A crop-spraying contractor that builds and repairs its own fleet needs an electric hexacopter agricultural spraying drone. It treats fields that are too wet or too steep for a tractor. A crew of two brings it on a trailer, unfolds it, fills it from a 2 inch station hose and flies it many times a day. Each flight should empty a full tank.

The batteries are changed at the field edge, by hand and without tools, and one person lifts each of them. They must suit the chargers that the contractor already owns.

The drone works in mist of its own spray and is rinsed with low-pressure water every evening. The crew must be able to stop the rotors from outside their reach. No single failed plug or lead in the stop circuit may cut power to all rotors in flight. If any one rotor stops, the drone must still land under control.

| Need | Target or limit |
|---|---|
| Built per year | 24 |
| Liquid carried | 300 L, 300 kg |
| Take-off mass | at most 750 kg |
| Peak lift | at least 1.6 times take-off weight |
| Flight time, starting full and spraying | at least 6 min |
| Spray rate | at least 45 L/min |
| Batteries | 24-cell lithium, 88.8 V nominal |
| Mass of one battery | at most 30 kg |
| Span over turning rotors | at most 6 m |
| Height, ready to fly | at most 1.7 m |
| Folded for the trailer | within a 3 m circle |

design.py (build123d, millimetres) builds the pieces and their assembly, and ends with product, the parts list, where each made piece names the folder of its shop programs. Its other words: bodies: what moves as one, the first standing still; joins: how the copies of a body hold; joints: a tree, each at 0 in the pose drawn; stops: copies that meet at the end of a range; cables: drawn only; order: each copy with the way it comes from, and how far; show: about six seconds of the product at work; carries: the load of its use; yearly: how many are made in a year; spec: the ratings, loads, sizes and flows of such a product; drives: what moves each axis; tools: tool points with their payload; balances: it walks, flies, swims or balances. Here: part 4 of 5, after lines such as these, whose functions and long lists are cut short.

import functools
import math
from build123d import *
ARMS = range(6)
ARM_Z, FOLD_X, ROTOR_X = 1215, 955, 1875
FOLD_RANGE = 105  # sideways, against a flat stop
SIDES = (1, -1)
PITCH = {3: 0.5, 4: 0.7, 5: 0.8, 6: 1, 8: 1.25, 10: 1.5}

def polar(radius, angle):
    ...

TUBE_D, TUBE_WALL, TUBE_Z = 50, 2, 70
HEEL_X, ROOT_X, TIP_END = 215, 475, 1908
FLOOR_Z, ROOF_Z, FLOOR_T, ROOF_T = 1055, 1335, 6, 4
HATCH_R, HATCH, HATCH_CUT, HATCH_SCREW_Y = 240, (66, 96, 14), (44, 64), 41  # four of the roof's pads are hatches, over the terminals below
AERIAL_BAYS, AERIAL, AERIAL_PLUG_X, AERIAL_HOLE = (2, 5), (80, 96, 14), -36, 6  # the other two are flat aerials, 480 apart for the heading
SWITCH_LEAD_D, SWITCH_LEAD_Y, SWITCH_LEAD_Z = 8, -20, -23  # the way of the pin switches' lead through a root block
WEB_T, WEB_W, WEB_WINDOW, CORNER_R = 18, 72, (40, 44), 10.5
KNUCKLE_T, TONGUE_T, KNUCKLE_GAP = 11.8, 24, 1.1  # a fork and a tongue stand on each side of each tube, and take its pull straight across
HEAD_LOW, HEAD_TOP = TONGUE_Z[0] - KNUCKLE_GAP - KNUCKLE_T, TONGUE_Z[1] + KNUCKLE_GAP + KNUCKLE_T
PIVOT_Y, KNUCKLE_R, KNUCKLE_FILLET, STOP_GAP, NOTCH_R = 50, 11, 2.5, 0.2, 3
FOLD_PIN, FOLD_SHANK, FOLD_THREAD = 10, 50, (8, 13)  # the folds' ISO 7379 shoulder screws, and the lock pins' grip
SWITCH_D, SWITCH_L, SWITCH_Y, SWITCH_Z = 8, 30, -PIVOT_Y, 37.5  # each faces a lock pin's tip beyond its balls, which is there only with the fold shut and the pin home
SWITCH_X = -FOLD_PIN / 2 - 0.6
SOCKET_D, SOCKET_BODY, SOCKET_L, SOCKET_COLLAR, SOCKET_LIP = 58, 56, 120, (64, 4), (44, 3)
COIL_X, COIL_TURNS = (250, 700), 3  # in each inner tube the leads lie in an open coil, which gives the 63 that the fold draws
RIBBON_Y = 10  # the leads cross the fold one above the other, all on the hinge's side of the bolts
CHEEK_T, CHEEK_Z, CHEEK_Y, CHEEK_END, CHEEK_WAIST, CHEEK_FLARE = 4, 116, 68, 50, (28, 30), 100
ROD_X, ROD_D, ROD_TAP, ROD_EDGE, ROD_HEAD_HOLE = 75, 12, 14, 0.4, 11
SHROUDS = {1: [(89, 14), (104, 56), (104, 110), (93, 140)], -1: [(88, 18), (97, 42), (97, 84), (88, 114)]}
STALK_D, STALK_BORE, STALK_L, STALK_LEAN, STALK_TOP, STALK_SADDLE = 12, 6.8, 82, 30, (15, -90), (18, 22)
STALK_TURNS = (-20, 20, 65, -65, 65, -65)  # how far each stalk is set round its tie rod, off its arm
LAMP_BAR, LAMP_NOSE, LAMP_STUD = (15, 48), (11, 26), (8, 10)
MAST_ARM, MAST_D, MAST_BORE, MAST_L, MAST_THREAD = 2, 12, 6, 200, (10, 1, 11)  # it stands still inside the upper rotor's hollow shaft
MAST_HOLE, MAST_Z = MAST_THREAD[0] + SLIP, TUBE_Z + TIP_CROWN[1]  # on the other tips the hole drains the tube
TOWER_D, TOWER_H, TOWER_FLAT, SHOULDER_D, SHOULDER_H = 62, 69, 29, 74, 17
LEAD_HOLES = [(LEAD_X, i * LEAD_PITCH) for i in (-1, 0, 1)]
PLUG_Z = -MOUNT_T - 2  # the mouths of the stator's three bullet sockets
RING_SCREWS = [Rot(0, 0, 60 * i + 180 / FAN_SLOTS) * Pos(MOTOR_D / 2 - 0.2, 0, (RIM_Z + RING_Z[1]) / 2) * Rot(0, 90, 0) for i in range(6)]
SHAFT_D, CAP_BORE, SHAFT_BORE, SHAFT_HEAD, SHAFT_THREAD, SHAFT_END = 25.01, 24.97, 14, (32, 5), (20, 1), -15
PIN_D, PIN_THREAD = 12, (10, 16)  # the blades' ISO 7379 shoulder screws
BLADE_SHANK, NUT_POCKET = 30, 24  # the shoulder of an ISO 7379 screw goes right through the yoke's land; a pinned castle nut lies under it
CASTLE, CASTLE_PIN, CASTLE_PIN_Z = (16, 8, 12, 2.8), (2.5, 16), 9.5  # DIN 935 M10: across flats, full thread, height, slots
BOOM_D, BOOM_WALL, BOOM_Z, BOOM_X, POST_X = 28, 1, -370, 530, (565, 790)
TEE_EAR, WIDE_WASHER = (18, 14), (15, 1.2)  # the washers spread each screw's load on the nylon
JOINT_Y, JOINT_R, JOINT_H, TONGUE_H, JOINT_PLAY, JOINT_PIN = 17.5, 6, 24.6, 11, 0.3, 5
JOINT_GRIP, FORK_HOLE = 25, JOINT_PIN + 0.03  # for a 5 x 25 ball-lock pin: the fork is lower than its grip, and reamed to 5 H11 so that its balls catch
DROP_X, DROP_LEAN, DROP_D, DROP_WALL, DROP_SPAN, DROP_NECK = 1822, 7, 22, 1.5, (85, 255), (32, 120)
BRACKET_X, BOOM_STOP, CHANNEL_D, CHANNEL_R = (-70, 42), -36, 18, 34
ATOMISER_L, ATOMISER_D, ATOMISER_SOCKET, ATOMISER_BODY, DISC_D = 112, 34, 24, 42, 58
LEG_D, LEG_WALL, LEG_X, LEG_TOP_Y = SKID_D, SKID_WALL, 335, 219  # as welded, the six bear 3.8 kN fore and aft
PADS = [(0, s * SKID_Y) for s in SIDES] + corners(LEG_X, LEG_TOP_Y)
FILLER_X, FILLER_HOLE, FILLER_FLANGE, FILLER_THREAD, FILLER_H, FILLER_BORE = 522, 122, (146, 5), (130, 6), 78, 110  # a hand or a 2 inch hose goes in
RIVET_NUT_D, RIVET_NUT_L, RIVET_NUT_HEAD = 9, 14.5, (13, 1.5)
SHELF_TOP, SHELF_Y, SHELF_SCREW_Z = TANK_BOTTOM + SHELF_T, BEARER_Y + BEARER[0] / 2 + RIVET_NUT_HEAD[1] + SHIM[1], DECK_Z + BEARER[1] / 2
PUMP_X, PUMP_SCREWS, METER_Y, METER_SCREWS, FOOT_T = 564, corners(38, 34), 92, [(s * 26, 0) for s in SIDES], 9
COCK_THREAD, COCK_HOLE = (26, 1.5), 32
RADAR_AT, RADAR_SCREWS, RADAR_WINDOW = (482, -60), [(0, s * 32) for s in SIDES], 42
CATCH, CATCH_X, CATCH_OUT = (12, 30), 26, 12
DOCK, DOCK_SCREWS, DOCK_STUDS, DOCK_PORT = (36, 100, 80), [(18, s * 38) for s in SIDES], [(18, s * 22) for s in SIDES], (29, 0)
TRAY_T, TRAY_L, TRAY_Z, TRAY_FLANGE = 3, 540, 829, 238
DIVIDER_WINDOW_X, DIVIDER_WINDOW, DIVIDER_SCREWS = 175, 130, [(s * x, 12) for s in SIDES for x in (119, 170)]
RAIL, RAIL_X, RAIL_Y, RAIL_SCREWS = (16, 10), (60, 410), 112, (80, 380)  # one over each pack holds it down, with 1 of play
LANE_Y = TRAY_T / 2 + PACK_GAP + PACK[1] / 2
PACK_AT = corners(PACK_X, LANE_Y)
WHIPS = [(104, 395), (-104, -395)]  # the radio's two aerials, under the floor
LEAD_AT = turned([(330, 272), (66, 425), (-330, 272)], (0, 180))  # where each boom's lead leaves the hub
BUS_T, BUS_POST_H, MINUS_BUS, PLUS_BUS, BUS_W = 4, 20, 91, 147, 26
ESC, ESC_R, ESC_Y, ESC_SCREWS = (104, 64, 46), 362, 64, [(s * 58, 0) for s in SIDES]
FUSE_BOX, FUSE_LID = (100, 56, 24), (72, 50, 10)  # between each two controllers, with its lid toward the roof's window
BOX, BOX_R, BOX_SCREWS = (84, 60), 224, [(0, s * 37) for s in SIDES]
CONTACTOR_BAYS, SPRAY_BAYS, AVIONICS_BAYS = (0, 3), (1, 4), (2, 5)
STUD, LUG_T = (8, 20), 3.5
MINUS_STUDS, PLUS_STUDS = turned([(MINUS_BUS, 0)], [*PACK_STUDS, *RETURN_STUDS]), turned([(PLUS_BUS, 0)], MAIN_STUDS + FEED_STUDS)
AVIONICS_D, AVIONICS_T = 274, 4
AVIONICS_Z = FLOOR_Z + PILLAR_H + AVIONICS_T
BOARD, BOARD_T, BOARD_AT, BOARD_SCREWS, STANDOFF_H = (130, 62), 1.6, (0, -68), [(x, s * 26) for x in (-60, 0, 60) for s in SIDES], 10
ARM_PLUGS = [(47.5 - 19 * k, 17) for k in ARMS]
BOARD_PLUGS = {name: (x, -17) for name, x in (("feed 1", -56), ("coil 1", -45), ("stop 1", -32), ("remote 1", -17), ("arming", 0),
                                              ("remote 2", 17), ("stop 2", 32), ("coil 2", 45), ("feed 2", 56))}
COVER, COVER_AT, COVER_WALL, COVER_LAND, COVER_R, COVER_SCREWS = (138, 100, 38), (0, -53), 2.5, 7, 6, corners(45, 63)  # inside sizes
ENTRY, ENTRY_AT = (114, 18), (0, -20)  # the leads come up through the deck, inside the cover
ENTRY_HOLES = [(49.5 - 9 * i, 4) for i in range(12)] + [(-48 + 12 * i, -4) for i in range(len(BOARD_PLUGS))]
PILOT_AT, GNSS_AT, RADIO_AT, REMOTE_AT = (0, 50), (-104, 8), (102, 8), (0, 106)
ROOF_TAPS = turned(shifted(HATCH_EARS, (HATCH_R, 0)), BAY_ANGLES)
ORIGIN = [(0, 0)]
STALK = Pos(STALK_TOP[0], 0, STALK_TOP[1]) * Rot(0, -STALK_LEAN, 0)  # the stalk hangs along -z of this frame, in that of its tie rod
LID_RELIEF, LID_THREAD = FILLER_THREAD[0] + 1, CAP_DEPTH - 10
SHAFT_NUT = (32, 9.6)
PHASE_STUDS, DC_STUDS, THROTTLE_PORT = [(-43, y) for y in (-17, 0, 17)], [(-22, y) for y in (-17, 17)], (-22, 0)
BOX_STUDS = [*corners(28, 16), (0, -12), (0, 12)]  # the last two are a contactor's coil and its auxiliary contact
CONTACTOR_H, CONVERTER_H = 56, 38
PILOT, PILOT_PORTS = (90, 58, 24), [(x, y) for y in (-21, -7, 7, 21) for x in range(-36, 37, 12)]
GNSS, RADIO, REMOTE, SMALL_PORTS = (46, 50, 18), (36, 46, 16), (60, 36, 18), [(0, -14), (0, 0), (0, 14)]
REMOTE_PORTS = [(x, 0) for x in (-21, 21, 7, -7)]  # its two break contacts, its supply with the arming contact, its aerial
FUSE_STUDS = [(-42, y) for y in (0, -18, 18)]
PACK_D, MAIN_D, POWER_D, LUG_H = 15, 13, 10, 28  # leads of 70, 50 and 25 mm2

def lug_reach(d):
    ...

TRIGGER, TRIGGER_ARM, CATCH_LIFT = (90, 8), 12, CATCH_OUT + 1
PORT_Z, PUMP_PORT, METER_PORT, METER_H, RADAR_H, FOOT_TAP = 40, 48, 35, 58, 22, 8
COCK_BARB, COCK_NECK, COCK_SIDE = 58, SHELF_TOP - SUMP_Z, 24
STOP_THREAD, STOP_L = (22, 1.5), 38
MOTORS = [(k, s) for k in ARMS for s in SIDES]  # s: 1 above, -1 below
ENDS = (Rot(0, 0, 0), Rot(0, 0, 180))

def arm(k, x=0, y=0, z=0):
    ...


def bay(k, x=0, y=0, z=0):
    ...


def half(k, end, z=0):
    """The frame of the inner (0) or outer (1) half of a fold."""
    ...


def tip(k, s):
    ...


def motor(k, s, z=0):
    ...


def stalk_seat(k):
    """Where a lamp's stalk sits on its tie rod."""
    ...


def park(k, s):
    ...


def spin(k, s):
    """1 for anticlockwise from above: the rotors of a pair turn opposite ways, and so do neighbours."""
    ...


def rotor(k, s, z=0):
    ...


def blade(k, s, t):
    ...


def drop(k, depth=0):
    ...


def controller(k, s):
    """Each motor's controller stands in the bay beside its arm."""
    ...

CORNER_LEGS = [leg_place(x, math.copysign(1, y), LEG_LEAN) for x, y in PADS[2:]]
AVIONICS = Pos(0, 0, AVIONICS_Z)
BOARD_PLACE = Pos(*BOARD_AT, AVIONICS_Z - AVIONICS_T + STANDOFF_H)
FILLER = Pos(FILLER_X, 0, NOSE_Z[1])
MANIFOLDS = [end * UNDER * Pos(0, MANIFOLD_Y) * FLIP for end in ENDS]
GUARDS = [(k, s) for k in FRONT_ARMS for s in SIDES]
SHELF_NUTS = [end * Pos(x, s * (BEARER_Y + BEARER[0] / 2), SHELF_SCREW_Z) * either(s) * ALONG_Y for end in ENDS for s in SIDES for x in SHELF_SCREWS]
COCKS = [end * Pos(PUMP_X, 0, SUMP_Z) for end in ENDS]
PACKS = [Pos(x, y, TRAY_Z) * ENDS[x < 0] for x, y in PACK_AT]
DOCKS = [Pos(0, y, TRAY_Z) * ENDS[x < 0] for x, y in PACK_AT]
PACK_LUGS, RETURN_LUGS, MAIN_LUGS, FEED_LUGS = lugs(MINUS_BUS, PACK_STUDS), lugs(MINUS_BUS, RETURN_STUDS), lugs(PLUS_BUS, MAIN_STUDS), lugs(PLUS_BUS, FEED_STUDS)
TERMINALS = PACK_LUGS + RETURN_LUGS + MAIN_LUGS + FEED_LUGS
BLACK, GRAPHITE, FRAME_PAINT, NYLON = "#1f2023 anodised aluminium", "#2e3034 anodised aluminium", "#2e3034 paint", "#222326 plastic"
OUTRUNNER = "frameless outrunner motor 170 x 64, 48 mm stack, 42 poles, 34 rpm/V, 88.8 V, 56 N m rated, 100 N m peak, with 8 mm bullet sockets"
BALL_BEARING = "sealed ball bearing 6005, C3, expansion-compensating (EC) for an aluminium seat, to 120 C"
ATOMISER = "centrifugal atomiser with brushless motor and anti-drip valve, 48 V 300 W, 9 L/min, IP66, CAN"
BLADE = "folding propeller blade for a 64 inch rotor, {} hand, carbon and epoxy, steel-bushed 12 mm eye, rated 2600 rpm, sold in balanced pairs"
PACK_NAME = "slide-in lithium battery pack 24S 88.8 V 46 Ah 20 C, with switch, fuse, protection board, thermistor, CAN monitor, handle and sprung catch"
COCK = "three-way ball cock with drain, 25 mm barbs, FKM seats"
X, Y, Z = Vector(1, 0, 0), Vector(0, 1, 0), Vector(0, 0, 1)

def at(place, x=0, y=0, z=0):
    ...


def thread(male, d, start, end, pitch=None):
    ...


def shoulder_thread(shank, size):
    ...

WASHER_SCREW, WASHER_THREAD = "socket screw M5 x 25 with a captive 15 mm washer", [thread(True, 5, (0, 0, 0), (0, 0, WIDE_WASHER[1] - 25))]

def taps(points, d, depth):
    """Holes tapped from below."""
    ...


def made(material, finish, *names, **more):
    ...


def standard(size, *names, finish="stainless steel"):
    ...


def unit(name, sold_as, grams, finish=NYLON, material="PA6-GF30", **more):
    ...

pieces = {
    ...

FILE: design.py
    **made("HDPE", NYLON, "Filler cap", threads=[thread(False, FILLER_THREAD[0], (0, 0, 0), (0, 0, LID_THREAD), FILLER_THREAD[1])]),
    **made("foam", "black rubber", "Cap gasket", "Cover seal"),
    **made("copper", "#b3261e paint", "Plus bus"),
    **made("copper", "black paint", "Minus bus"),
    **made("FR4", "green", "Interlock board"),
    # Each screw that goes into a tapped hole has a nylon locking patch, or a drop of threadlocker where a lug lies under it
    **standard("ISO4762 M3x6", "Board screw"),
    **standard("ISO4762 M4x8", "Controller screw", "Avionics screw", "Fuse screw", "Hatch screw"),
    **standard("ISO4762 M4x12", "Cover screw"),
    **standard("ISO4762 M5x8", "Box screw"),
    **standard("ISO4762 M5x10", "Pump screw", "Radar screw"),
    **standard("ISO4762 M5x30", "Manifold screw"),
    **standard("ISO4762 M5x35", "Boom bolt"),
    **standard("ISO4762 M6x12", "Bus screw", "Deck screw", "Rod screw"),
    **standard("ISO4762 M6x14", "Pad screw", "Pillar screw", "Dock screw"),
    **standard("ISO4762 M6x16", "Strap screw"),
    **standard("ISO4762 M6x20", "Tray screw", "Shelf screw"),
    **standard("ISO4762 M6x55", "Yoke screw", finish="zinc steel"),
    **standard("ISO4762 M6x65", "Socket bolt"),
    **standard("ISO4762 M8x14", "Heel screw"),
    **standard("ISO4762 M8x16", "Motor screw"),
    **standard("ISO4762 M8x80", "Tip bolt"),
    **standard("ISO10642 M4x10", "Ring screw"),
    **standard("ISO10642 M4x16", "Rail screw"),
    **standard("ISO7380 M4x6", "Trim screw"),
    **standard("ISO7380 M5x12", "Wall screw"),
    **standard("ISO7380 M6x8", "Divider screw"),
    **standard("ISO7380 M6x16", "Guard screw"),
    **standard("ISO7380 M8x20", "Roof screw", "Floor screw"),
    **standard("ISO7380 M5x8", "Atomiser screw"),
    **standard("ISO7040 M5", "Boom nut"),
    **standard("ISO7040 M6", "Tray nut", "Whip nut"),
    **standard("ISO7040 M8", "Tip nut"),
    **standard("ISO7040 M8", "Fold nut", finish="zinc steel"),
    **standard("ISO4035 M10x1", "Mast nut"),
    **standard("STANDOFF M3x10", "Standoff"),
    **standard("ISO2338 6x14", "Yoke dowel"),
    **standard("ISO2338 8x30", "Root pin"),
    **standard("ISO2338 12x18", "Root dowel"),
    **unit("Bearing outer ring", BALL_BEARING, 48, "steel", "bearing steel 100Cr6"),  # balls, seals and bands are left off
    **unit("Bearing inner ring", BALL_BEARING, 32, "steel", "bearing steel 100Cr6"),
    **unit("Stator", OUTRUNNER, 3380, "copper", "electrical steel M270-35A"),
    **unit("Magnet ring", OUTRUNNER, 1400, FRAME_PAINT, "mild steel S235"),
    **unit("Blade screw", "ISO 7379 shoulder screw 12 x 30, M10, drilled for a pin", 49, "zinc steel", "alloy steel 42CrMo4", threads=shoulder_thread(BLADE_SHANK, PIN_THREAD)),
    **unit("Blade nut", "DIN 935 castle nut M10", 12, "zinc steel", "steel C45", threads=taps(ORIGIN, PIN_THREAD[0], CASTLE[2])),
    **unit("Blade pin", "ISO 8752 spring pin 2.5 x 16", 0.4, "stainless steel", "stainless spring steel 301"),
    **unit("Fold pin", "ISO 7379 shoulder screw 10 x 50, M8", 45, "blackened steel", "alloy steel 42CrMo4", threads=shoulder_thread(FOLD_SHANK, FOLD_THREAD)),
    **unit("Shelf shim", "slotted shim 18 x 18 for M6, 0.5 to 4 thick", 4, "stainless steel", "stainless steel 304"),
    **unit("Shaft nut", "self-locking slotted bearing nut GUK M20 x 1, nylon insert", 24, "zinc steel", "steel C45",
           threads=[thread(False, SHAFT_THREAD[0], (0, 0, 0), (0, 0, SHAFT_NUT[1]), SHAFT_THREAD[1])]),
    **unit("Left blade", BLADE.format("left"), 440, "#50535c plastic", "carbon fibre"),
    **unit("Right blade", BLADE.format("right"), 440, "#50535c plastic", "carbon fibre"),
    **unit("Blade washer", "PTFE friction washer 12 x 38 x 1", 2, NYLON, "PTFE"),
    **unit("Wave washer", "wave spring washer 13 x 24 of 0.5 mm strip, 1.6 high when free", 1.3, "stainless steel", "spring steel"),
    **unit("Tee screw", WASHER_SCREW, 6.5, "stainless steel", "stainless steel 304", threads=WASHER_THREAD),
    **unit("Clamp screw", WASHER_SCREW, 6.5, "stainless steel", "stainless steel 304", threads=WASHER_THREAD),
    **unit("Clamp nut", "nylon-insert nut M5 with a captive 15 mm washer", 3, "stainless steel", "stainless steel 304", threads=taps(ORIGIN, 5, WIDE_WASHER[1] + 6.2)),
    **unit("Fold bush", "ISO 3547 lined flanged bush 10 x 12 x 12", 4, "bronze", "phosphor bronze"),
    **unit("Arm lock pin", "ball-lock pin 10 x 50, on a lanyard", 60, "blackened steel", "stainless steel 420"),
    **unit("Boom lock pin", "ball-lock pin 5 x 25, on a lanyard", 10, "blackened steel", "stainless steel 420"),
    **unit("Pin switch", "end-sensing ferrous proximity switch in an M8 case, dry contact, 24 V 0.2 A, 1 mm range, IP67", 12,
           threads=[thread(True, SWITCH_D, (0, 0, 0), (0, 0, -WEB_T - SWITCH_X), 1)]),
    **unit("Lamp", "LED position lamp with three lenses, on a thread-forming brass stud, 12 V 2 W, IP67", 20, "#3a3b3d plastic", "PC",
           threads=[thread(True, LAMP_STUD[0], (0, 0, 0), (0, 0, LAMP_STUD[1]), -PITCH[LAMP_STUD[0]])]),
    **unit("Stop aerial", "868 MHz ground-plane aerial with four radials, for an M10 x 1 mast, IP67", 60, "#55575c plastic", "ASA",
           threads=[thread(False, MAST_THREAD[0], (0, 0, 0), (0, 0, MAST_THREAD[2] + 2), MAST_THREAD[1])]),
    **unit("Atomiser", ATOMISER, 380, threads=[thread(False, 5, (ATOMISER_D / 2, 0, ATOMISER_SOCKET / 2), (DROP_D / 2, 0, ATOMISER_SOCKET / 2))]),
    **unit("Atomiser disc", ATOMISER, 50),
    **unit("Pump", "brushless diaphragm pump 48 V 250 W, 28 L/min, 5 bar, IP67, CAN, with flow meter input", 1900,
           threads=[*taps(PUMP_SCREWS, 5, FOOT_TAP), thread(False, COCK_THREAD[0], (0, 0, 0), (0, 0, 16), COCK_THREAD[1])]),
    **unit("Drain cock", COCK, 95, material="PP", threads=[thread(True, COCK_THREAD[0], (0, 0, COCK_NECK), (0, 0, COCK_NECK + 13), COCK_THREAD[1])]),
    **unit("Cock handle", COCK, 10, material="PP"),
    **unit("Flow meter", "turbine flow meter 3 to 40 L/min, 12 V, with pressure regulator", 160, threads=taps(METER_SCREWS, 5, FOOT_TAP)),
    **unit("Manifold", "three-way hose manifold, 16 mm to 8 mm", 45, material="PP"),
    **unit("Breather", "weld-on tank breather valve for a 22 mm hole, 100 L/min each way, shuts against slosh", 12, material="HDPE"),
    **unit("Level gauge", "weld-on ultrasonic level gauge for a 22 mm hole, 5 V 0.2 W, IP67", 20, material="HDPE"),
    **unit("Strap foam", "self-adhesive EPDM foam strip 25 x 25", 30, "black rubber", "foam"),
    **unit("Rivet nut", "blind rivet nut M6 x 16, flat head", 4, "stainless steel", "stainless steel 304",
           threads=[thread(False, 6, (0, 0, RIVET_NUT_HEAD[1]), (0, 0, -RIVET_NUT_L))]),
    **unit("Strainer", "filler basket 109 x 120, 50 mesh", 80, "stainless steel", "stainless steel 316"),
    **unit("Height radar", "24 GHz radar altimeter 12 V 2 W, IP67", 90, threads=taps(RADAR_SCREWS, 5, FOOT_TAP)),
    **unit("Battery pack", PACK_NAME, 24940, "#15161a plastic", "PC V0"),
    **unit("Pack catch", PACK_NAME, 60),
    **unit("Pack dock", "blind-mate battery dock, floating, two poles and four signal pins, 125 V 500 A, 1000 A for 30 s", 420, material="PBT-GF30 V0", threads=taps(DOCK_SCREWS, 6, 12)),
    **unit("Speed controller", "field-oriented motor controller 24S, 220 A rated, 360 A peak, IP67, pulse throttle and telemetry, with its own fan of 12 W", 700, BLACK, "aluminium A380"),
    **unit("Contactor", "sealed DC contactor 120 V 800 A, 1800 A for 30 s, with precharge and an auxiliary contact, coil 12 V 2 W", 650),
    **unit("Spray converter", "DC-DC converter 60-110 V to 48 V 1200 W, isolated, four fused outlets with CAN passed through, IP67", 480, BLACK, "aluminium A380"),
    **unit("Avionics converter", "DC-DC converter 60-110 V to 12 V 100 W, fused, IP67", 300, BLACK, "aluminium A380"),
    **unit("Fuse box", "covered fuse box with two 250 A fuses, 125 V DC, IP67", 200, "#555962 plastic", "PBT-GF30 V0"),
    **unit("Bus post", "standoff insulator 20 x 20, M6 stud and socket", 16, "#b3261e plastic", "bakelite",
           threads=[thread(True, 6, (0, 0, 0), (0, 0, -6)), thread(False, 6, (0, 0, BUS_POST_H), (0, 0, BUS_POST_H - 11))]),
    **unit("Bus stud", "self-clinching busbar stud M8 x 20", 10, "bronze", "phosphor bronze", threads=[thread(True, STUD[0], (0, 0, BUS_T), (0, 0, STUD[1]))]),
    **unit("Stud nut", "nut M8 with a captive conical spring washer", 8, "zinc steel", "steel C45", threads=taps(ORIGIN, STUD[0], 8.8)),
    **unit("Pack lug", "right-angle copper lug 70 mm2, M8", 32, "tin", "copper"),
    **unit("Feed lug", "right-angle copper lug 50 mm2, M8", 24, "tin", "copper"),
    **unit("Return lug", "right-angle copper lug 25 mm2, M8", 14, "tin", "copper"),
    **unit("Flight controller", "flight controller on dampers, two inputs of 12 V 10 W, two IMUs, barometer, twelve throttle ports, four pack ports, two contact inputs, isolated CAN, IP67", 160, BLACK, "aluminium 6061-T6"),
    **unit("Satellite receiver", "RTK satellite receiver with heading from two aerials, 5 V 1 W, IP67", 60),
    **unit("Satellite aerial", "flat multi-band RTK aerial, 3 V 0.1 W, IP67", 110, "#3d4354 plastic", "ASA"),
    **unit("Radio", "2.4 GHz radio link for two aerials, 5 V 2 W, IP67", 35),
    **unit("Remote stop", "868 MHz radio stop receiver, 12 V 1 W, two bistable break contacts on sockets of their own and an arming contact, IP67", 70),
    **unit("Whip aerial", "flexible bulkhead whip aerial, 2.4 GHz, IP67", 14, "black rubber", "TPE", threads=[thread(True, 6, (0, 0, 0), (0, 0, 16))]),
    **unit("Cable entry", "membrane cable entry plate for 21 leads, IP65", 22, "black rubber", "rubber EPDM"),
    **unit("Stop button", "latching stop button 22 mm, two break contacts on sockets of their own, 24 V 3 A, IP65", 50, "#c0281e plastic", threads=[thread(True, STOP_THREAD[0], (0, 0, 0), (0, 0, 14), STOP_THREAD[1])]),
    **unit("Stop button nut", "panel nut M22 x 1.5", 3, threads=[thread(False, STOP_THREAD[0], (0, 0, 0), (0, 0, 5), STOP_THREAD[1])]),
    **unit("Floor grommet", "rubber grommet for a 130 mm hole", 14, "black rubber", "rubber EPDM"),
    **unit("Lead grommet", "rubber grommet for a 20 mm hole", 2, "black rubber", "rubber EPDM"),
    **unit("Socket grommet", "rubber grommet for a 44 mm hole", 2, "black rubber", "rubber EPDM"),
    **unit("Motor grommet", "oval rubber grommet for three 10 mm leads", 6, "black rubber", "silicone"),
    **unit("Tube bush", "rubber edge bush for 50 x 2 tube", 3, "black rubber", "rubber EPDM"),
    **unit("Boom bush", "rubber edge bush for 28 x 1 tube", 2, "black rubber", "rubber EPDM"),
    **unit("Skid plug", "rubber end plug for 40 x 3 tube", 30, "black rubber", "rubber EPDM"),
}


def of(name, index, count=1):
    """The index-th set of so many copies."""
    return [f"{name}-{index * count + i + 1}" for i in range(count)]


def one(name, index=0):
    return of(name, index)[0]


def blades(m):
    return of("Left blade" if spin(*MOTORS[m]) > 0 else "Right blade", m // 2, 2)


def way(place, direction):
    return (place * Pos(direction)).position - place.position


def rotor_name(k, s):
    return f"{'upper' if s > 0 else 'lower'} rotor {k + 1}"


def blade_name(k, s, t):
    return f"{rotor_name(k, s)} blade {'A' if t > 0 else 'B'}"


def aligned(k):
    """The crew turns an arm's folded propellers in line with it before folding."""
    return {rotor_name(k % 6, s): -park(k % 6, s) * spin(k, s) for s in SIDES}


def guards(k):
    return [GUARDS.index((k, s)) for s in SIDES if (k, s) in GUARDS]


def shroud_copy(g):
    return one("Upper shroud" if GUARDS[g][1] > 0 else "Lower shroud", g // 2)


LOCK_OUT, BOOM_LOCK_OUT = FOLD_SHANK + FOLD_PIN + 3, JOINT_GRIP + JOINT_PIN + 3
# Drawn this far, a pin frees its fold and stays in the first knuckle. Its lanyard is left off
LOCK_FREE, BOOM_LOCK_FREE = FOLD_SHANK + FOLD_PIN - KNUCKLE_T + 0.5, JOINT_GRIP + JOINT_PIN - (JOINT_H - TONGUE_H) / 2 + 1
bodies = {"frame": [], "filler cap": ["Filler cap-1", "Cap gasket-1"]}
joints = [{"name": "filler cap", "type": "screw", "on": "frame", "moves": "filler cap", "at": at(FILLER), "axis": Z, "pitch": FILLER_THREAD[1],
           "range": [0, 5 * 360], "comes_out": True}]
stops, drives = [], []
joins = [
    *[[member, skid, "weld"] for member in of("Cross member", 0, 4) for skid in of("Skid", 0, 2)],  # TIG
    *[[leg, one("Skid", int(y < 0)), "weld"] for leg, (_, y) in zip(of("Middle leg", 0, 2) + of("Corner leg", 0, 4), PADS)],
    *[[leg, pad, "weld"] for leg, pad in zip(of("Middle leg", 0, 2) + of("Corner leg", 0, 4), of("Leg pad", 0, 6))],
    *[[bearer, member, "weld"] for bearer in of("Tank bearer", 0, 2) for member in of("Cross member", 0, 4)],
    *[["Sump guard-1", bearer, "weld"] for bearer in of("Tank bearer", 0, 2)],
    *[[one("Runner", i), one("Skid", i), "weld"] for i in range(2)],
    *[[one("Runner toe", i), one("Runner", runner), "weld"] for i, runner in enumerate((0, 1, 1, 0))],
    *[[one("Hose guard", i), member, "weld"] for i in range(2) for member in of("Cross member", i, 2)],
    *[[one("Tank chock", i), one("Pump shelf", i // 2), "weld"] for i in range(4)],
    *[[one("Rivet nut", i), one("Cross member", i // 2 * 2), "crimp"] for i in range(4)],
    *[[nut, one("Tank bearer", int(at(place).Y > 0)), "crimp"] for nut, place in zip(of("Rivet nut", 0, 12)[4:], SHELF_NUTS)],
    ["Pack divider-1", "Pack tray-1", "weld"],
    *[[stud, "Minus bus-1" if i < len(MINUS_STUDS) else "Plus bus-1", "press"] for i, stud in enumerate(of("Bus stud", 0, len(TERMINALS)))],
    ["Cable entry-1", "Avionics deck-1", "press"],
    ["Cover seal-1", "Board cover-1", "glue"],
    *[[one("Strap foam", i), one("Tank strap", i), "glue"] for i in range(2)],
    *[[one("Skid plug", i), one("Skid", skid), "press"] for i, skid in enumerate((0, 1, 1, 0))],
    *[[fitting, "Tank-1", "weld"] for fitting in ("Filler neck-1", "Breather-1", "Level gauge-1", *of("Sump spigot", 0, 2))],  # spin-welded
    *[[post, "Avionics deck-1", "press"] for post in of("Standoff", 0, 6)],
    ["Cap gasket-1", "Filler cap-1", "press"],
    ["Strainer-1", "Filler neck-1", "rests"],
]

PACK_OUT = RAIL_X[1] + 20
for i, place in enumerate(PACKS):
    pack, catch = f"pack {i + 1}", f"pack catch {i + 1}"
    bodies.update({pack: of("Battery pack", i), catch: of("Pack catch", i)})
    joints += [{"name": pack, "type": "slide", "on": "frame", "moves": pack, "at": at(place), "axis": way(place, X), "range": [0, PACK_OUT], "comes_out": True,
                "after": {catch: CATCH_LIFT}, "holds_by": [one("Pack catch", i), "Pack tray-1"]},
               {"name": catch, "type": "slide", "on": pack, "moves": catch, "at": at(place, CATCH_X), "axis": Z, "range": [0, CATCH_LIFT]}]
    stops += [{"joint": pack, "at": 0, "between": [one("Battery pack", i), one("Pack dock", i)]},
              *[{"joint": catch, "at": z, "between": [one("Pack catch", i), one("Battery pack", i)]} for z in (0, CATCH_LIFT)]]

for i, place in enumerate(COCKS):
    name = f"cock {i + 1}"
    bodies[name] = of("Cock handle", i)
    joints.append({"name": name, "type": "hinge", "on": "frame", "moves": name, "at": at(place, 0, -COCK_SIDE), "axis": way(place, Y), "holds_by": [one("Drain cock", i), one("Cock handle", i)]})

for k in ARMS:
    n = k + 1
    outer_arm, boom = f"outer arm {n}", f"outer boom {n}"
    bodies[outer_arm] = [
        one("Fold half", 2 * k + 1), *of("Tube socket", 2 * k + 1, 2), *of("Socket nut", 2 * k + 1, 2), *of("Fold bush", 2 * k + 1, 4), *of("Socket stay", 2 * k + 1, 3), *of("Socket bolt", 2 * k + 1, 6),
        *[c for name in ("Tie rod", "Lamp stalk", "Lamp") for c in of(name, k)], *of("Tube bush", 2 * k + 1, 2), *of("Socket grommet", 2 * k + 1, 2), *of("Bolt guard", 2 * k + 1, 2),
        *[c for name in ("Outer tube", "Tip insert", "Tube spacer", "Tip block", "Tip cheek", "Motor plate", "Rod screw", "Motor base", "Motor grommet", "Stator") for c in of(name, k, 2)],
        *[c for name in ("Tip bolt", "Tip nut", "Bearing outer ring") for c in of(name, k, 4)], *of("Motor screw", k, 8),
        *[c for g in guards(k) for c in [shroud_copy(g), *of("Guard post", g, 2), *of("Guard screw", g, 2)]],
        *["Aerial mast-1", "Mast nut-1", "Stop aerial-1"] * (k == MAST_ARM)]
    bodies[boom] = [one("Boom knuckle", 2 * k + 1), one("Clamp screw", 3 * k + 2), one("Clamp nut", 3 * k + 2),
                    *[one(name, k) for name in ("Outer boom", "Nozzle bracket", "Drop tube", "Atomiser", "Atomiser screw")]]
    bodies.update({f"upper lock {n}": of("Arm lock pin", 2 * k), f"lower lock {n}": of("Arm lock pin", 2 * k + 1),
                   f"boom lock {n}": of("Boom lock pin", k), f"atomiser {n}": of("Atomiser disc", k)})
    unlocked = {f"upper lock {n}": LOCK_FREE, f"lower lock {n}": LOCK_FREE, **aligned(k), **aligned(k + 1)}
    joints += [
        *[{"name": name, "type": "slide", "on": outer_arm, "moves": name, "at": at(arm(k), FOLD_X, -PIVOT_Y, s * HEAD_TOP), "axis": Z * s, "range": [0, LOCK_OUT], "comes_out": True,
           "holds_by": [pin, one("Fold half", 2 * k + 1)]}  # its own two balls catch behind the fork
          for name, pin, s in zip((f"upper lock {n}", f"lower lock {n}"), of("Arm lock pin", k, 2), SIDES)],
        {"name": f"arm fold {n}", "type": "hinge", "on": "frame", "moves": outer_arm, "at": at(arm(k), FOLD_X, PIVOT_Y), "axis": Z, "range": [0, FOLD_RANGE],
         "after": unlocked},
        {"name": f"boom lock {n}", "type": "slide", "on": boom, "moves": f"boom lock {n}", "at": at(arm(k), FOLD_X, -JOINT_Y, BOOM_Z), "axis": Z,
         "range": [0, BOOM_LOCK_OUT], "comes_out": True},
        {"name": f"boom fold {n}", "type": "hinge", "on": "frame", "moves": boom, "at": at(arm(k), FOLD_X, JOINT_Y, BOOM_Z), "axis": Z, "range": [0, FOLD_RANGE],
         "after": {f"boom lock {n}": BOOM_LOCK_FREE}},
        {"name": f"atomiser {n}", "type": "hinge", "on": boom, "moves": f"atomiser {n}", "at": at(drop(k, DROP_SPAN[1] + ATOMISER_L)), "axis": way(drop(k), Z)},
    ]
    stops += [{"joint": f"{joint} fold {n}", "at": angle, "between": of(name, k, 2)} for joint, name in (("arm", "Fold half"), ("boom", "Boom knuckle")) for angle in (0, FOLD_RANGE)]
    joins += [[pin, one("Root block", k), "press"] for pin in of("Root pin", k, 4) + of("Root dowel", k, 2)]
    joins += [[web, pipe, "glue"] for web, pipe in zip(of("Tip insert", k, 2), of("Outer tube", k, 2))]
    drives.append({"joint": f"atomiser {n}", "by": [one("Atomiser", k), one("Atomiser disc", k)], "rated": 0.1, "peak": 0.16, "speed": 18000 * 6})
    for end, tubes in enumerate((of("Inner tube", k, 2), of("Outer tube", k, 2))):
        fold_end, sockets = one("Fold half", 2 * k + end), of("Tube socket", 2 * k + end, 2)
        holders = [of("Root block", k) + of("Heel block", k), of("Tube spacer", k, 2)][end]
        joins += [[bush, fold_end, "press"] for bush in of("Fold bush", 2 * k + end, 4)]
        joins += [[socket, pipe, "glue"] for socket, pipe in zip(sockets, tubes)]
        joins += [[web, pipe, "glue"] for web, pipe in zip(of("Bolt guard", 2 * k + end, 2), tubes)]
        joins += [[holder, pipe, "glue"] for holder in holders for pipe in tubes]
        joins += [[bush, seat, "press"] for name, seats in (("Tube bush", tubes), ("Socket grommet", sockets)) for bush, seat in zip(of(name, 2 * k + end, 2), seats)]
        joins.append([one("Boom knuckle", 2 * k + end), one(("Inner boom", "Outer boom")[end], k), "glue"])
    for i in (2 * k, 2 * k + 1):
        joins += [[one(name, i), one("Inner tube", 2 * k + 1), how] for name, how in (("Arm tee", "clamp"), ("Tee cap", "glue"))]
        joins += [[one("Tip block", i), one("Outer tube", i), "glue"], [one("Boom tee", i), one("Inner boom", k), "glue"],  # its screw draws it tight while the glue sets, and stays
                  [one("Boom post", i), one("Arm tee", i), "glue"], [one("Boom post", i), one("Boom tee", i), "glue"]]
    joins += [[one("Nozzle bracket", k), one("Outer boom", k), "clamp"], [one("Drop tube", k), one("Nozzle bracket", k), "glue"],
              [one("Boom bush", k), one("Inner boom", k), "press"], [one("Lamp stalk", k), one("Tie rod", k), "glue"]]

for m, (k, s) in enumerate(MOTORS):
    name = rotor_name(k, s)
    bodies[name] = [*[one(piece, m) for piece in ("Magnet ring", "Rotor cap", "Rotor shaft", "Bearing spacer", "Shaft nut", "Blade yoke", "Clamp plate")],
                    *of("Bearing inner ring", m, 2), *of("Blade screw", m, 2), *of("Wave washer", m, 2), *of("Yoke screw", m, 4), *of("Blade washer", m, 4), *of("Yoke dowel", m, 2),
                    *of("Trim screw", m, 2), *of("Ring screw", m, len(RING_SCREWS)), *of("Blade nut", m, 2), *of("Blade pin", m, 2)]
    joints.append({"name": name, "type": "hinge", "on": f"outer arm {k + 1}", "moves": name, "at": at(motor(k, s, TOWER_H / 2)), "axis": Z * spin(k, s)})
    drives.append({"joint": name, "by": [one("Stator", m), one("Magnet ring", m)], "rated": 56, "peak": 100, "speed": 2450 * 6})
    joins += [[one("Stator", m), one("Motor base", m), "glue"], [one("Rotor shaft", m), one("Rotor cap", m), "press"],
              *[[pin, screw, "press"] for pin, screw in zip(of("Blade pin", m, 2), of("Blade screw", m, 2))],
              *[[c, one("Motor base", m), "press"] for c in of("Bearing outer ring", m, 2) + of("Motor grommet", m)],
              *[[c, one("Rotor shaft", m), "press"] for c in of("Bearing inner ring", m, 2)], *[[c, one("Rotor cap", m), "press"] for c in of("Yoke dowel", m, 2)]]
    for t, copy in zip(SIDES, blades(m)):
        bodies[blade_name(k, s, t)] = [copy]
        joints.append({"name": blade_name(k, s, t), "type": "hinge", "on": name, "moves": blade_name(k, s, t), "at": at(blade(k, s, t)), "axis": Z * -t, "range": [0, 180],
                       "holds_by": [of("Blade washer", m, 4)[2 + (s * t < 0)], copy]})
        stops += [{"joint": blade_name(k, s, t), "at": angle, "between": [copy, one("Blade yoke", m)]} for angle in (0, 180)]

# ---------------------------------------------------------------- order of assembly


def put(copies, direction=None, travel=40):
    copies = [copies] if isinstance(copies, str) else list(copies)
    return {"put": copies} if direction is None else {"put": copies, "from": direction, "travel": travel}


def put_round(copies, *path):
    """For what has no straight way in: its moves, from its place outward."""
    return {"put": list(copies), "path": list(path)}


def group(name, *steps):
    return {"group": name, "steps": list(steps)}


def every(name, count):
    return of(name, 0, count)


def motor_steps(m):
    up, frame = Z * MOTORS[m][1], rotor(*MOTORS[m])
    low, high = ([one("Bearing outer ring", i), one("Bearing inner ring", i)] for i in (2 * m, 2 * m + 1))
    washers = of("Blade washer", m, 4)
    return [
        group(f"bell {m + 1}", put(one("Rotor cap", m)), put(of("Yoke dowel", m, 2), up, 15), put(one("Rotor shaft", m), up, 100), put(one("Magnet ring", m), -up, 90),
              *[put(screw, way(frame * place, Z), 15) for screw, place in zip(of("Ring screw", m, len(RING_SCREWS)), RING_SCREWS)], put(of("Trim screw", m, 2), up, 15)),
        group(f"motor {m + 1}", put(one("Motor base", m)), put(low, -up, 20), put(one("Bearing spacer", m), up, 60), put(high, up, 20), put(one("Stator", m), up, 50),
              put(f"@bell {m + 1}", up, 80), put(one("Shaft nut", m), -up, 30)),
        group(f"propeller {m + 1}", put(one("Blade yoke", m)), put(washers[:2], up), put(blades(m), up, 50), put(washers[2:], up),
              put(of("Wave washer", m, 2), up), put(one("Clamp plate", m), up), put(of("Blade screw", m, 2), up, 50), put(of("Blade nut", m, 2), -up, 25),
              *[put(pin, way(frame, Y * t), 30) for pin, t in zip(of("Blade pin", m, 2), SIDES)]),
    ]


def over_mast(m, travel):
    """On the tip that carries the aerial, what goes on from above is lowered over its mast."""
    return MAST_L + 20 if MOTORS[m] == (MAST_ARM, 1) else travel


def tube_steps(k, end, j):
    """A tube's inserts are held by waxed pins in the bolt holes while their glue sets; then it goes into its socket."""
    t, back, kind = 2 * k + j, way(half(k, end), -X), ("Inner tube", "Outer tube")[end]
    name = f"lined {kind.lower()} {t + 1}"
    inserts = [put(of("Bolt guard", 2 * k + end, 2)[j], -back, 130)] + [put(one("Tip insert", t), back, 70)] * end
    return [group(name, put(one(kind, t)), *inserts), put(f"@{name}", back, 130)]


def fold_steps(k, end):
    """Half a fold with its two tubes."""
    i, back = 2 * k + end, way(half(k, end), -X)
    bushes = of("Fold bush", i, 4)
    return [put(one("Fold half", i)), put(bushes[::2], Z, 20), put(bushes[1::2], -Z, 20), put(of("Tube socket", i, 2), -back, 140), put(of("Socket nut", i, 2), back, 100),
            *tube_steps(k, end, 0), *tube_steps(k, end, 1), put(of("Socket stay", i, 3), way(arm(k), Y), 50),
            put(of("Socket bolt", 2 * i, 3), Z, 80), put(of("Socket bolt", 2 * i + 1, 3), -Z, 80), put(of("Socket grommet", i, 2), -back, 15)]


def arm_steps(k):
    n, out, left, hang = k + 1, way(arm(k), X), way(arm(k), Y), way(drop(k), -Z)
    screws, nuts, pair = of("Clamp screw", k, 3), of("Clamp nut", k, 3), list(zip((2 * k, 2 * k + 1), SIDES))
    mast = [put("Aerial mast-1", Z, 80), put("Mast nut-1", -Z, 20)] * (k == MAST_ARM)
    return [
        group(f"lamp {n}", put(one("Lamp stalk", k)), put(one("Lamp", k), way(stalk_seat(k) * STALK, -Z), 20)),
        group(f"inner arm {n}", *fold_steps(k, 0), put(of("Pin switch", k, 2), -out, 25),
              put(one("Root block", k), -out, 280), *[put(of("Root pin", 2 * k + i, 2), left * s) for i, s in enumerate(SIDES)], *[put(one("Root dowel", m), Z * s, 20) for m, s in pair],
              put(one("Heel block", k), -out), *[put(of("Heel screw", 2 * k + i, 2), left * s, 20) for i, s in enumerate(SIDES)], put(of("Tube bush", 2 * k, 2), -out, 15),
              put(of("Arm tee", k, 2), -Z), put_round(of("Tee cap", k, 2), Z * 30, left * 90), put(of("Tee screw", k, 4), -Z, 70),
              put(of("Boom post", k, 2), -Z), put(of("Boom tee", k, 2), -Z), put(one("Inner boom", k), out, 440), put(one("Boom knuckle", 2 * k), out, 50),
              put(one("Boom bush", k), -out, 15), put(screws[:2], left), put(nuts[:2], -left, 20)),
        *motor_steps(2 * k), *motor_steps(2 * k + 1),
        group(f"outer arm {n}", *fold_steps(k, 1), put(of("Tube spacer", k, 2), out, 560),
              put(of("Tip block", k, 2), out, 120), put(of("Tube bush", 2 * k + 1, 2), out, 15), *mast,
              *[put(one("Tip cheek", 2 * k + i), left * s) for i, s in enumerate(SIDES)], put(of("Tip bolt", k, 4), left, 90), put(of("Tip nut", k, 4), -left, 20),
              *[put(one("Motor plate", m), Z * s, over_mast(m, 40)) for m, s in pair], put(one("Tie rod", k), out), *[put(one("Rod screw", m), Z * s, 20) for m, s in pair],
              *[put(f"@motor {m + 1}", Z * s, over_mast(m, 40)) for m, s in pair], *[put(one("Motor grommet", m), Z * -s, 20) for m, s in pair], put(f"@lamp {n}", way(stalk_seat(k), X)),
              *[put_round(of("Motor screw", 2 * m + i, 2), Z * -20 * s, left * 80 * s * t) for m, s in pair for i, t in enumerate(SIDES)],
              *[put(post, left * t * GUARDS[g][1], 20) for g in guards(k) for t, post in zip(SIDES, of("Guard post", g, 2))],
              *[put_round([shroud_copy(g)], Z * (CHEEK_Z - SHROUDS[1][-1][1] - 2), out * 200) if GUARDS[g][1] > 0 else put(shroud_copy(g), out, 200) for g in guards(k)],
              *[put(screw, left * t * GUARDS[g][1], 20) for g in guards(k) for t, screw in zip(SIDES, of("Guard screw", g, 2))]),
        group(f"outer boom {n}", put(one("Outer boom", k)), put(one("Boom knuckle", 2 * k + 1), -out, 50), put(one("Nozzle bracket", k), out, 50), put(screws[2], left),
              put(nuts[2], -left, 20), put(one("Drop tube", k), hang, 50), put([one("Atomiser", k), one("Atomiser disc", k)], hang), put(one("Atomiser screw", k), way(drop(k), X), 15)),
    ]


def hang_steps(k):
    """The outer arm and boom go on their pins."""
    out, left = way(arm(k), X), way(arm(k), Y)
    pins = [(put(one("Fold pin", i), Z * s, 70), put_round([one("Fold nut", i)], Z * -20 * s, left * 100)) for i, s in zip((2 * k, 2 * k + 1), SIDES)]
    return [put(f"@outer arm {k + 1}", out, 60), *pins[0], *pins[1], put(f"@outer boom {k + 1}", out)]


def shelf_steps(i):
    """A pump shelf is fitted out on the bench, and slides onto the bearers at its end of the tank."""
    radar = [put("Height radar-1", Z), put(every("Radar screw", 2), -Z, 15)] if i == 0 else []
    return [group(f"pump set {i + 1}", put(one("Pump shelf", i)), put(of("Tank chock", i, 2), Z), put(of("Pump", i) + of("Flow meter", i), Z),
                  put(of("Pump screw", i, 6), -Z, 15), *radar, put(of("Drain cock", i) + of("Cock handle", i), -Z, 50)),
            put(f"@pump set {i + 1}", X * SIDES[i], 220), put(of("Shelf shim", i, 4), -Z, 25), *[put(of("Shelf screw", 2 * i + j, 2), Y * SIDES[i] * s, 20) for j, s in enumerate(SIDES)]]


STUDS = every("Bus stud", len(TERMINALS))
order = [
    put("Skid-1"), put(every("Cross member", 4), -Y), put("Skid-2", -Y), put(every("Tank bearer", 2), Z), put("Sump guard-1", -Z), put(every("Hose guard", 2), Z),
    put(every("Runner", 2), -Z), *[put(of("Runner toe", i, 2), X * s) for i, s in enumerate(SIDES)],
    put(every("Middle leg", 2), Z),
    *[put(one("Corner leg", i), way(place, X)) for i, place in enumerate(CORNER_LEGS)], put(every("Leg pad", 6), Z), put(every("Rivet nut", 4), Z, 20),
    *[put(nut, way(place, Z), 20) for nut, place in zip(every("Rivet nut", 12)[4:], SHELF_NUTS)], *[put(of("Skid plug", i, 2), X * s, 25) for i, s in enumerate(SIDES)],
    group("cover", put("Board cover-1"), put("Cover seal-1", -Z, 15)),
    group("avionics", put("Avionics deck-1"), put(every("Standoff", 6), -Z, 15), put("Cable entry-1", Z, 15), put(["Flight controller-1", "Satellite receiver-1", "Radio-1", "Remote stop-1"], Z),
          put(every("Avionics screw", 8), Z, 15), put("Interlock board-1", Z), put(every("Board screw", 6), Z, 15), put("@cover", Z, 50), put(every("Cover screw", 4), Z, 50)),
    group("minus ring", put("Minus bus-1"), put(STUDS[:len(MINUS_STUDS)], -Z, 25)), group("plus ring", put("Plus bus-1"), put(STUDS[len(MINUS_STUDS):], -Z, 25)),
    group("hub floor", put("Floor-1"), put(["Floor grommet-1", *every("Lead grommet", 6)], Z, 15), put(["Stop button-1", *every("Whip aerial", len(WHIPS))], -Z, 50),
          put(["Stop button nut-1", *every("Whip nut", len(WHIPS))], Z), put(every("Manifold", 2), -Z), put(every("Manifold screw", 4), -Z),
          put(every("Pack rail", 4), -Z), put(every("Rail screw", 8), -Z, 20),
          put([*every("Speed controller", 12), *every("Fuse box", 6), *every("Contactor", 2), *every("Spray converter", 2), *every("Avionics converter", 2), *every("Bus post", 12)], Z, 90),
          put(every("Controller screw", 24) + every("Fuse screw", 12) + every("Box screw", 12), Z, 90), put("@minus ring", Z, 50), put("@plus ring", Z, 50), put(every("Bus screw", 12), Z, 50),
          put(every("Pack lug", 8) + every("Feed lug", 6) + every("Return lug", 12), Z, 30), put(every("Stud nut", len(TERMINALS)), Z, 30),
          put(every("Deck pillar", 4), Z, 70), put(every("Pillar screw", 4), -Z, 20), put("@avionics", Z), put(every("Deck screw", 4), Z)),
    put("@hub floor", Z, 130), put(every("Pad screw", 24), Z, 20),
    *[step for k in ARMS for step in (*arm_steps(k), put(f"@inner arm {k + 1}", Z, 450), *[put(of("Floor screw", 2 * k + i, 2), -Z, 60) for i in (0, 1)])],
    group("tray", put("Pack tray-1"), put("Pack divider-1", Z), put(every("Pack dock", 4)[:1] + every("Pack dock", 4)[3:], Z, 100), put(every("Pack dock", 4)[1:3], Z, 100),
          put(every("Dock screw", 8), -Z, 20)),
    put_round(["@tray"], Z * -450, X * 1150), put(every("Tray screw", 8), -Z, 25), put(every("Tray nut", 8), Z, 20), put(every("Divider screw", len(DIVIDER_SCREWS)), -Z, 280),
    *[group(f"strap {i + 1}", put(one("Tank strap", i)), put(one("Strap foam", i), -Z, 30)) for i in (0, 1)],
    group("tank", put("Tank-1"), put(["Filler neck-1", "Breather-1", "Level gauge-1"], Z), *[put(one("Sump spigot", i), X * s) for i, s in enumerate(SIDES)],
          *[put(f"@strap {i + 1}", Z, 700) for i in (0, 1)]),
    put_round(["@tank"], Z * 3, X * 1300), put(every("Strap screw", 4), Z, 20), *shelf_steps(0), *shelf_steps(1),
    put("Strainer-1", Z, 130), group("cap", put("Filler cap-1"), put("Cap gasket-1", -Z)), put("@cap", Z, 30),
    *[put(one("Hub wall", k), way(bay(k), X), 120) for k in ARMS], *[put(of("Wall screw", k, 4), way(arm(k), X), 20) for k in ARMS],
    group("roof", put("Roof-1"), put(every("Hatch", 4) + every("Satellite aerial", 2), Z), put(every("Hatch screw", len(ROOF_TAPS)), Z, 20)),
    put("@roof", Z, 60), put(every("Roof screw", 24), Z, 25),
    *[step for k in ARMS for step in hang_steps(k)],
    *[put(every("Arm lock pin", 12)[i::2], Z * s, LOCK_OUT) for i, s in enumerate(SIDES)],
    put(every("Boom bolt", 6) + every("Boom lock pin", 6), Z, 60), put(every("Boom nut", 6), -Z, 20),
    *[{**put([one("Battery pack", i), one("Pack catch", i)], way(place, X), PACK_OUT + 20), "aside": {one("Pack catch", i): Z * CATCH_LIFT}} for i, place in enumerate(PACKS)],
    *[step for m, (k, s) in enumerate(MOTORS) for step in (put(f"@propeller {m + 1}", Z * s, over_mast(m, 30)), put(of("Yoke screw", m, 4), Z * s, 55))],
    put("Stop aerial-1", Z, 20),
]

# ---------------------------------------------------------------- cables and hoses


def bends(body, points, radius):
    """Straight runs between the points, joined by arcs: each end of an arc, with the way that the cable runs there."""
    points = [Vector(p) for p in points]
    ways = [(b - a).normalized() for a, b in zip(points, points[1:])]
    through = [[body, points[0], ways[0]]]
    for corner, before, after in zip(points[1:], ways, ways[1:]):
        reach = radius * math.tan(math.radians(before.get_angle(after)) / 2)
        through += [[body, corner - before * reach, before], [body, corner + after * reach, after]]
    through.append([body, points[-1], ways[-1]])
    return [p for p, last in zip(through, [None, *through]) if last is None or (p[1] - last[1]).length > 0.5]


def cable(d, finish, *runs, last_radius=None):
    """Each run is a body and the points that the cable passes on it."""
    radii = [3.2 * d] * (len(runs) - 1) + [last_radius or 3.2 * d]
    return {"d": d, "finish": finish, "through": [p for (body, *points), radius in zip(runs, radii) for p in bends(body, points, radius)]}


def raised(point, z):
    return Vector(point.X, point.Y, z)


def arch(d, finish, start, end, z, *between):
    """A lead in the hub from one upright terminal to another, by way of height z."""
    return cable(d, finish, ("frame", start, raised(start, z), *[raised(p, z) for p in between], raised(end, z), end))


RED, SLEEVE, HOSE = "#b3261e rubber", "black rubber", "#26282b rubber"
SIGNAL_D, THIN_D, LEAD_D, HOSE_D, RISER_D = 4, 3, 5, 10, 20
STUD_Z, BUS_TOP, DECK_EDGE = ESC[2] + 4, BUS_POST_H + BUS_T + 6, AVIONICS_D / 2 + 7
OVER_DECK, UNDER_DECK, UNDER_COVER = AVIONICS_Z + COVER[2] + 9, ARM_Z + SWITCH_LEAD_Z, AVIONICS_Z + COVER[2] - 5
CORE = 10.5  # the cables lie this far to the side of a tube's axis, and above or below its bolts
FREE = 60  # hose and lead lie free this far to each side of a boom's fold
HUMP_Z = FLOOR_Z + 165  # each phase lead rises in a bow from its controller


def bus(k, radius):
    return at(bay(k), radius, 0, BUS_TOP)


def lug_end(place, d):
    return at(place, lug_reach(d), 0, LUG_H)


def box_stud(k, i):
    return at(bay(k, BOX_R), *BOX_STUDS[i], (CONTACTOR_H if k % 6 in CONTACTOR_BAYS else CONVERTER_H) + 4)


def port(where, size, point):
    return at(AVIONICS * Pos(*where), *point, size[2] + 4)


def pilot(i):
    return port(PILOT_AT, PILOT, PILOT_PORTS[i])


def off_deck(start, place, y):
    """From a unit on the deck up, over the deck's edge in that frame, and down beside it."""
    edge = at(place, DECK_EDGE, y)
    return [start, raised(start, OVER_DECK), raised(edge, OVER_DECK), raised(edge, FLOOR_Z + 135)]


def off_board(point, hole, place, y):
    """From a socket on the board down through the entry plate, and under the deck to its edge in that frame."""
    start, entry = at(BOARD_PLACE, *point, BOARD_T), at(AVIONICS * Pos(*ENTRY_AT), *ENTRY_HOLES[hole])
    return [start, raised(start, UNDER_COVER), raised(entry, UNDER_COVER), raised(entry, UNDER_DECK), raised(at(place, DECK_EDGE, y), UNDER_DECK)]


def from_board(name, k, y):
    return off_board(BOARD_PLUGS[name], 12 + list(BOARD_PLUGS).index(name), bay(k), y)


def hub_lead(start, end, d=SIGNAL_D):
    """From the deck's edge on to an upright terminal in a bay."""
    return cable(d, SLEEVE, ("frame", *start, raised(end, start[-1].Z), end))


def coil(k, s, y, z):
    """A lead's turns along an inner tube, from and to that place in its section: points, and the way that it runs there."""
    (start, end), steps = COIL_X, 6 * COIL_TURNS
    pitch = (end - start) / COIL_TURNS
    places = [arm(k, start + pitch * i / 6, 0, s * TUBE_Z) * Rot(60 * i, 0, 0) for i in range(1, steps)]
    return [["frame", at(place, 0, y, z), way(place, Vector(pitch / math.tau, -z, y).normalized())] for place in places]


def along_the_arm(k, s, d, slot, ribbon, inward, outward):
    """From the hub into the tube, through its coil and the fold. The leads pass on both sides of the tip insert and are lashed together beyond it, so their plugs bear no pull."""
    def point(x, y, z):
        return at(arm(k), x, y, s * TUBE_Z + z)
    core, ease = [CORE * v for v in slot], 12
    before = cable(d, SLEEVE, ("frame", *inward(*core), point(COIL_X[0] - ease, *core)))
    after = cable(d, SLEEVE, ("frame", point(COIL_X[1] + ease, *core), point(COIL_X[1] + 2 * ease, *core), point(FOLD_X - 150, *ribbon), point(FOLD_X - SOCKET_LIP[1], *ribbon)),
                  (f"outer arm {k + 1}", point(FOLD_X + SOCKET_LIP[1], *ribbon), point(FOLD_X + 180, *ribbon), point(TIP_END - 180, *core), *outward))
    return {**before, "through": before["through"] + coil(k, s, *core) + after["through"]}


def phase_lead(k, s, j):
    """From a controller's stud, in a bow into the tube, and on to the stator's socket."""
    slot, turn = [(-s, s), (s, -s), (s, s)][j], 132 + 11 * j
    stud, rise = at(controller(k, s), *PHASE_STUDS[1 + s * (1 - j)], STUD_Z), at(motor(k, s), *LEAD_HOLES[j], PLUG_Z)

    def inward(y, z):
        z += s * TUBE_Z
        return [stud, raised(stud, max(ARM_Z + z, HUMP_Z)), at(arm(k), turn, s * (120 - 4 * j), z), at(arm(k), turn, y, z)]
    end = at(arm(k), TIP_END - 18, CORE * slot[0], s * TUBE_Z + CORE * slot[1])
    level = slot[1] * (slot != (1, s))  # two of them lie outside, and the third between them
    return along_the_arm(k, s, POWER_D, slot, (RIBBON_Y, level * (POWER_D + 0.2)), inward, [end, raised(rise, end.Z), rise])


THIN_RIBBON = (RIBBON_Y + 5.5, 5)  # where a tube's fourth lead crosses the fold


def lamp_lead(k):
    """Out of the lower tube, over the phase leads, past the tie rod and down the stalk."""
    z, stalk = CORE - TUBE_Z, stalk_seat(k) * STALK
    run = ((TIP_END + 10 - ROTOR_X, CORE, z), (50, CORE, z + 17), (ROD_X - 8, math.copysign(20, STALK_TURNS[k]), z + 17))
    over = [*[at(tip(k, 1), *p) for p in run], raised(at(stalk, z=5), ARM_Z + z - 8)]

    def inward(y, rise):
        return [*off_board(ARM_PLUGS[k], 2 * k, arm(k), y + 75), *[at(arm(k), DECK_EDGE, across, rise - TUBE_Z) for across in (y + 75, y)]]
    return along_the_arm(k, -1, SIGNAL_D, (1, 1), THIN_RIBBON, inward, [*over, at(stalk, z=5), at(stalk, z=LAMP_STUD[1] - STALK_L)])


def mast_lead():
    """The remote stop's aerial lead: along the upper tube, back under its tip block and up the mast."""
    k, z, low = MAST_ARM, TUBE_Z - CORE, 12
    run = ((56, -CORE, z), (56, -CORE, low), (0, 0, low), (0, 0, MAST_Z + MAST_L + MAST_THREAD[2] + 2))

    def inward(y, rise):
        start = port(REMOTE_AT, REMOTE, REMOTE_PORTS[3])
        return [start, raised(start, ARM_Z + z), at(arm(k), DECK_EDGE - 20, y, z)]
    return along_the_arm(k, 1, THIN_D, (-1, -1), THIN_RIBBON, inward, [at(tip(k, 1), *p) for p in run])


def switch_lead(k):
    y, z, low = SWITCH_LEAD_Y, SWITCH_LEAD_Z, 28 - TUBE_Z
    run = ((ROOT_X + 12, y, z), (ROOT_X + 45, y, low), (FOLD_X - 145, y, low), (FOLD_X - 105, SWITCH_Y, -SWITCH_Z), (FOLD_X + SWITCH_X - SWITCH_L, SWITCH_Y, -SWITCH_Z))
    return cable(SIGNAL_D, SLEEVE, ("frame", *off_board(ARM_PLUGS[k], 2 * k + 1, arm(k), y), *[at(arm(k), *p) for p in run]))


def pin_lead(k):
    """A fold's two switches lie in series."""
    end = FOLD_X + SWITCH_X - SWITCH_L
    run = ((end, SWITCH_Z), (end - 14, SWITCH_Z), (end - 14, 10), (end + 5, -12), (end + 5, (SWITCH_D - 1) / 2 - SWITCH_Z))
    return cable(THIN_D, SLEEVE, ("frame", *[at(arm(k), x, SWITCH_Y, z) for x, z in run]))


def aerial_lead(i):
    k = AERIAL_BAYS[i]
    start, end = at(bay(k), HATCH_R + AERIAL_PLUG_X, 0, ROOF_Z - 6 - FLOOR_Z), port(GNSS_AT, GNSS, SMALL_PORTS[2 - 2 * i])
    return arch(THIN_D, SLEEVE, start, end, ROOF_Z - 24)


def round_the_hub(start, end):
    """From a terminal round the hub, under the tubes, to above a hole in the floor."""
    first, last = (math.degrees(math.atan2(p.Y, p.X)) for p in (start, end))
    turn = (last - first + 180) % 360 - 180
    steps = max(round(abs(turn) / 22), 1)
    z = FLOOR_Z + 58
    return [start, raised(start, z), *[Vector(*polar(284, first + turn * i / steps), z) for i in range(1, steps + 1)], raised(end, z)]


def boom_run(k, d, finish, y, *feed):
    """Into the boom's inner end, through its fold and down the drop tube."""
    inner = [*feed, at(arm(k), BOOM_X - 52, y, BOOM_Z), at(arm(k), FOLD_X - FREE, y, BOOM_Z)]
    outer = [at(arm(k), FOLD_X + FREE, y, BOOM_Z), at(drop(k), 0, y), at(drop(k, DROP_SPAN[1]), 0, y)]
    return cable(d, finish, ("frame", *inner), (f"outer boom {k + 1}", *outer), last_radius=CHANNEL_R)


def boom_hose(k):
    outlet, y = [X, -Y, -X][k % 3], -2.6
    start, over = at(MANIFOLDS[k // 3] * Pos(outlet * 38), z=18), at(arm(k), BOOM_X - 52, y)
    level = [start, raised(over, start.Z)] if k % 3 != 1 else [start, at(MANIFOLDS[k // 3], 0, -66, 18), at(MANIFOLDS[k // 3], 50, -110, 18), at(MANIFOLDS[k // 3], 40, -173, 18)]
    return boom_run(k, HOSE_D, HOSE, y, *level)


def atomiser_lead(k):
    hole = Vector(*LEAD_AT[k], FLOOR_Z)
    return boom_run(k, LEAD_D, SLEEVE, 5.2, *round_the_hub(box_stud(SPRAY_BAYS[k // 3], 0), hole), raised(hole, FLOOR_Z - 60), at(arm(k), BOOM_X - 52, 5.2, -270))


def down_the_leg(i, d, x, start, *last):
    """From the hub down a corner leg to the tank, or to the pump shelf at its end of it."""
    hole = at(ENDS[i], LEAD_AT[0][0] + x, LEAD_AT[0][1] + 3, FLOOR_Z)
    return cable(d, SLEEVE, ("frame", *start(hole), *[at(ENDS[i], *p) for p in ((LEAD_AT[0][0] + x, LEAD_AT[0][1] + 3, 900), *last)]))


def to_the_shelf(x):
    return (LEG_X + x, 436, 260), (470 + x, 270, 260)


def from_pilot(i):
    """From a port of the flight controller to above a hole in the floor."""
    def start(hole):
        place = Rot(0, 0, math.degrees(math.atan2(hole.Y, hole.X)) + 14)
        return [*off_deck(pilot(i), place, 0), at(place, 290, 0, FLOOR_Z + 135), raised(hole, FLOOR_Z + 90)]
    return start


def fuse_stud(k, i):
    return at(bay(k, ESC_R), *FUSE_STUDS[i], FUSE_BOX[2] + 4)


def pack_lead(finish, pack, stud, rise, end, z):
    """From a dock's inner (0) or outer (1) stud up through the floor at that point, and by way of height z to a terminal."""
    (u, v), low = PACK_AT[pack], TRAY_Z + DOCK[2] + 4
    sign, foot = Vector(math.copysign(1, u), math.copysign(1, v)), (DOCK_STUDS[0][0], LANE_Y + DOCK_STUDS[1 - stud][1])
    run = [(*foot, low), (*foot, low + 38), (*rise, low + 82), (*rise, z)]
    return cable(PACK_D, finish, ("frame", *[Vector(sign.X * a, sign.Y * b, c) for a, b, c in run], raised(end, z), end))


def status_lead(pack, i, k):
    """From a port of the flight controller round the deck's edge in that bay, and down through the floor to a dock's signal pins."""
    start, end = off_deck(pilot(i), bay(k), 20), at(DOCKS[pack], *DOCK_PORT, DOCK[2] + 4)
    rise = Vector(end.X, math.copysign(50, end.Y))
    return cable(SIGNAL_D, SLEEVE, ("frame", *start, raised(rise, start[-1].Z), raised(rise, FLOOR_Z - 25), raised(end, FLOOR_Z - 55), end))


THROTTLE_PORTS = (13, 20, 25, 24, 23, 21, 14, 7, 2, 3, 4, 6)  # on the flight controller, for each motor
PUMP_SOCKET_Z = SHELF_TOP + 72

# Supply rails, and what each load hangs on:
#   88.8 V   four fused packs in their docks, 1425 A in hover and 3500 A peak: 70 mm2 leads, two contactors, the plus bus; the minus bus is the return
#            plus bus - six fuse boxes (50 mm2) - twelve speed controllers with their fans (25 mm2, 290 A peak each) - three phase leads through each tube - twelve stators
#            A full tank takes 49 N m and 175 A of phase current in hover; 2450 rpm takes 89 N m and 320 A, and lifts 1.76 times the take-off weight
#            These leads are silicone for 180 C, and the phase leads have a glass braid. Either contactor alone bears the hover current for a landing of 30 s
#   48 V     two spray converters on the plus bus, 25 A each: one pump (5 A) with its flow meter, and three atomisers (6 A each)
#   12 V     two avionics converters, 8 A each, fed through fuses from the packs' side of the contactors, which they have to close
#            Each feeds its own input of the flight controller and its own channel of the interlock board; lamps and remote stop have their own fuses there
#   5 V      the flight controller: satellite receiver with its two aerials, radio with its two whips, level gauge; it gives the height radar 12 V
#   stop     two channels that share no plug and no lead: fuse - a contact of the stop button - a contact of the remote stop - a self-holding relay - one contactor's coil
#            The button, or the crew's stop transmitter from outside the rotors, breaks both coil circuits; one plug, lead or part that fails drops one contactor only
#            Its aerial stands on a mast over one rotor, clear of tank and frame
#            The remote stop's supply and arming contact have a third lead; its break contacts are bistable, so the loss of that lead drops nothing
#   status   each pack's monitor (current, cell voltages, temperature) by its dock's signal pins, and each contactor's auxiliary contact, has a lead to the flight controller
#            That starts no rotor without four sound packs and two closed contactors, and lands at once when it loses one. Three docks bear the hover current for good
#   arming   a fuse of its own - twelve pin switches in series - the remote stop's arming contact - both relays. An arm that is open or
#            lacks a pin prevents arming, nothing closes again without the crew's command, and a switch that chatters in flight drops nothing
#   throttle each speed controller has its own lead to the flight controller. The motors have no brakes or encoders
#   CAN      spray gear only, isolated, 125 kbit/s, ended at the two pumps: flight controller - spray converters - pumps and atomisers, in their supply leads
# A thin lead has all its cores in one sheath. Plugs, small lugs, rubber boots, fuses in leads, hose clips and cable ties are left off
cables = [
    *[pack_lead(SLEEVE, pack, 0, (9, 9), lug_end(place, PACK_D), FLOOR_Z + 102) for pack, place in enumerate(PACK_LUGS)],
    *[pack_lead(RED, pack, 1, (14, 42), box_stud(k, i), FLOOR_Z + 120) for pack, (k, i) in enumerate(zip((0, 3, 3, 0), (1, 2, 1, 2)))],

    *[arch(PACK_D, RED, box_stud(k, stud), lug_end(MAIN_LUGS[2 * i + j], PACK_D), FLOOR_Z + 110) for i, k in enumerate(CONTACTOR_BAYS) for j, stud in enumerate((0, 3))],
    *[arch(MAIN_D, RED, lug_end(FEED_LUGS[k], MAIN_D), fuse_stud(k, 0), FLOOR_Z + 148) for k in ARMS],
    *[arch(POWER_D, RED, at(controller(k, s), *DC_STUDS[s < 0], STUD_Z), fuse_stud(k + (s > 0), 1 + (s < 0)), FLOOR_Z + 88) for k, s in MOTORS],
    *[arch(POWER_D, SLEEVE, lug_end(place, POWER_D), at(controller(k, s), *DC_STUDS[s > 0], STUD_Z), FLOOR_Z + 124) for place, (k, s) in zip(RETURN_LUGS, MOTORS)],
    *[phase_lead(k, s, j) for k, s in MOTORS for j in range(3)],
    *[arch(LEAD_D, RED, bus(k, PLUS_BUS), box_stud(k, 2), FLOOR_Z + 62) for k in SPRAY_BAYS],
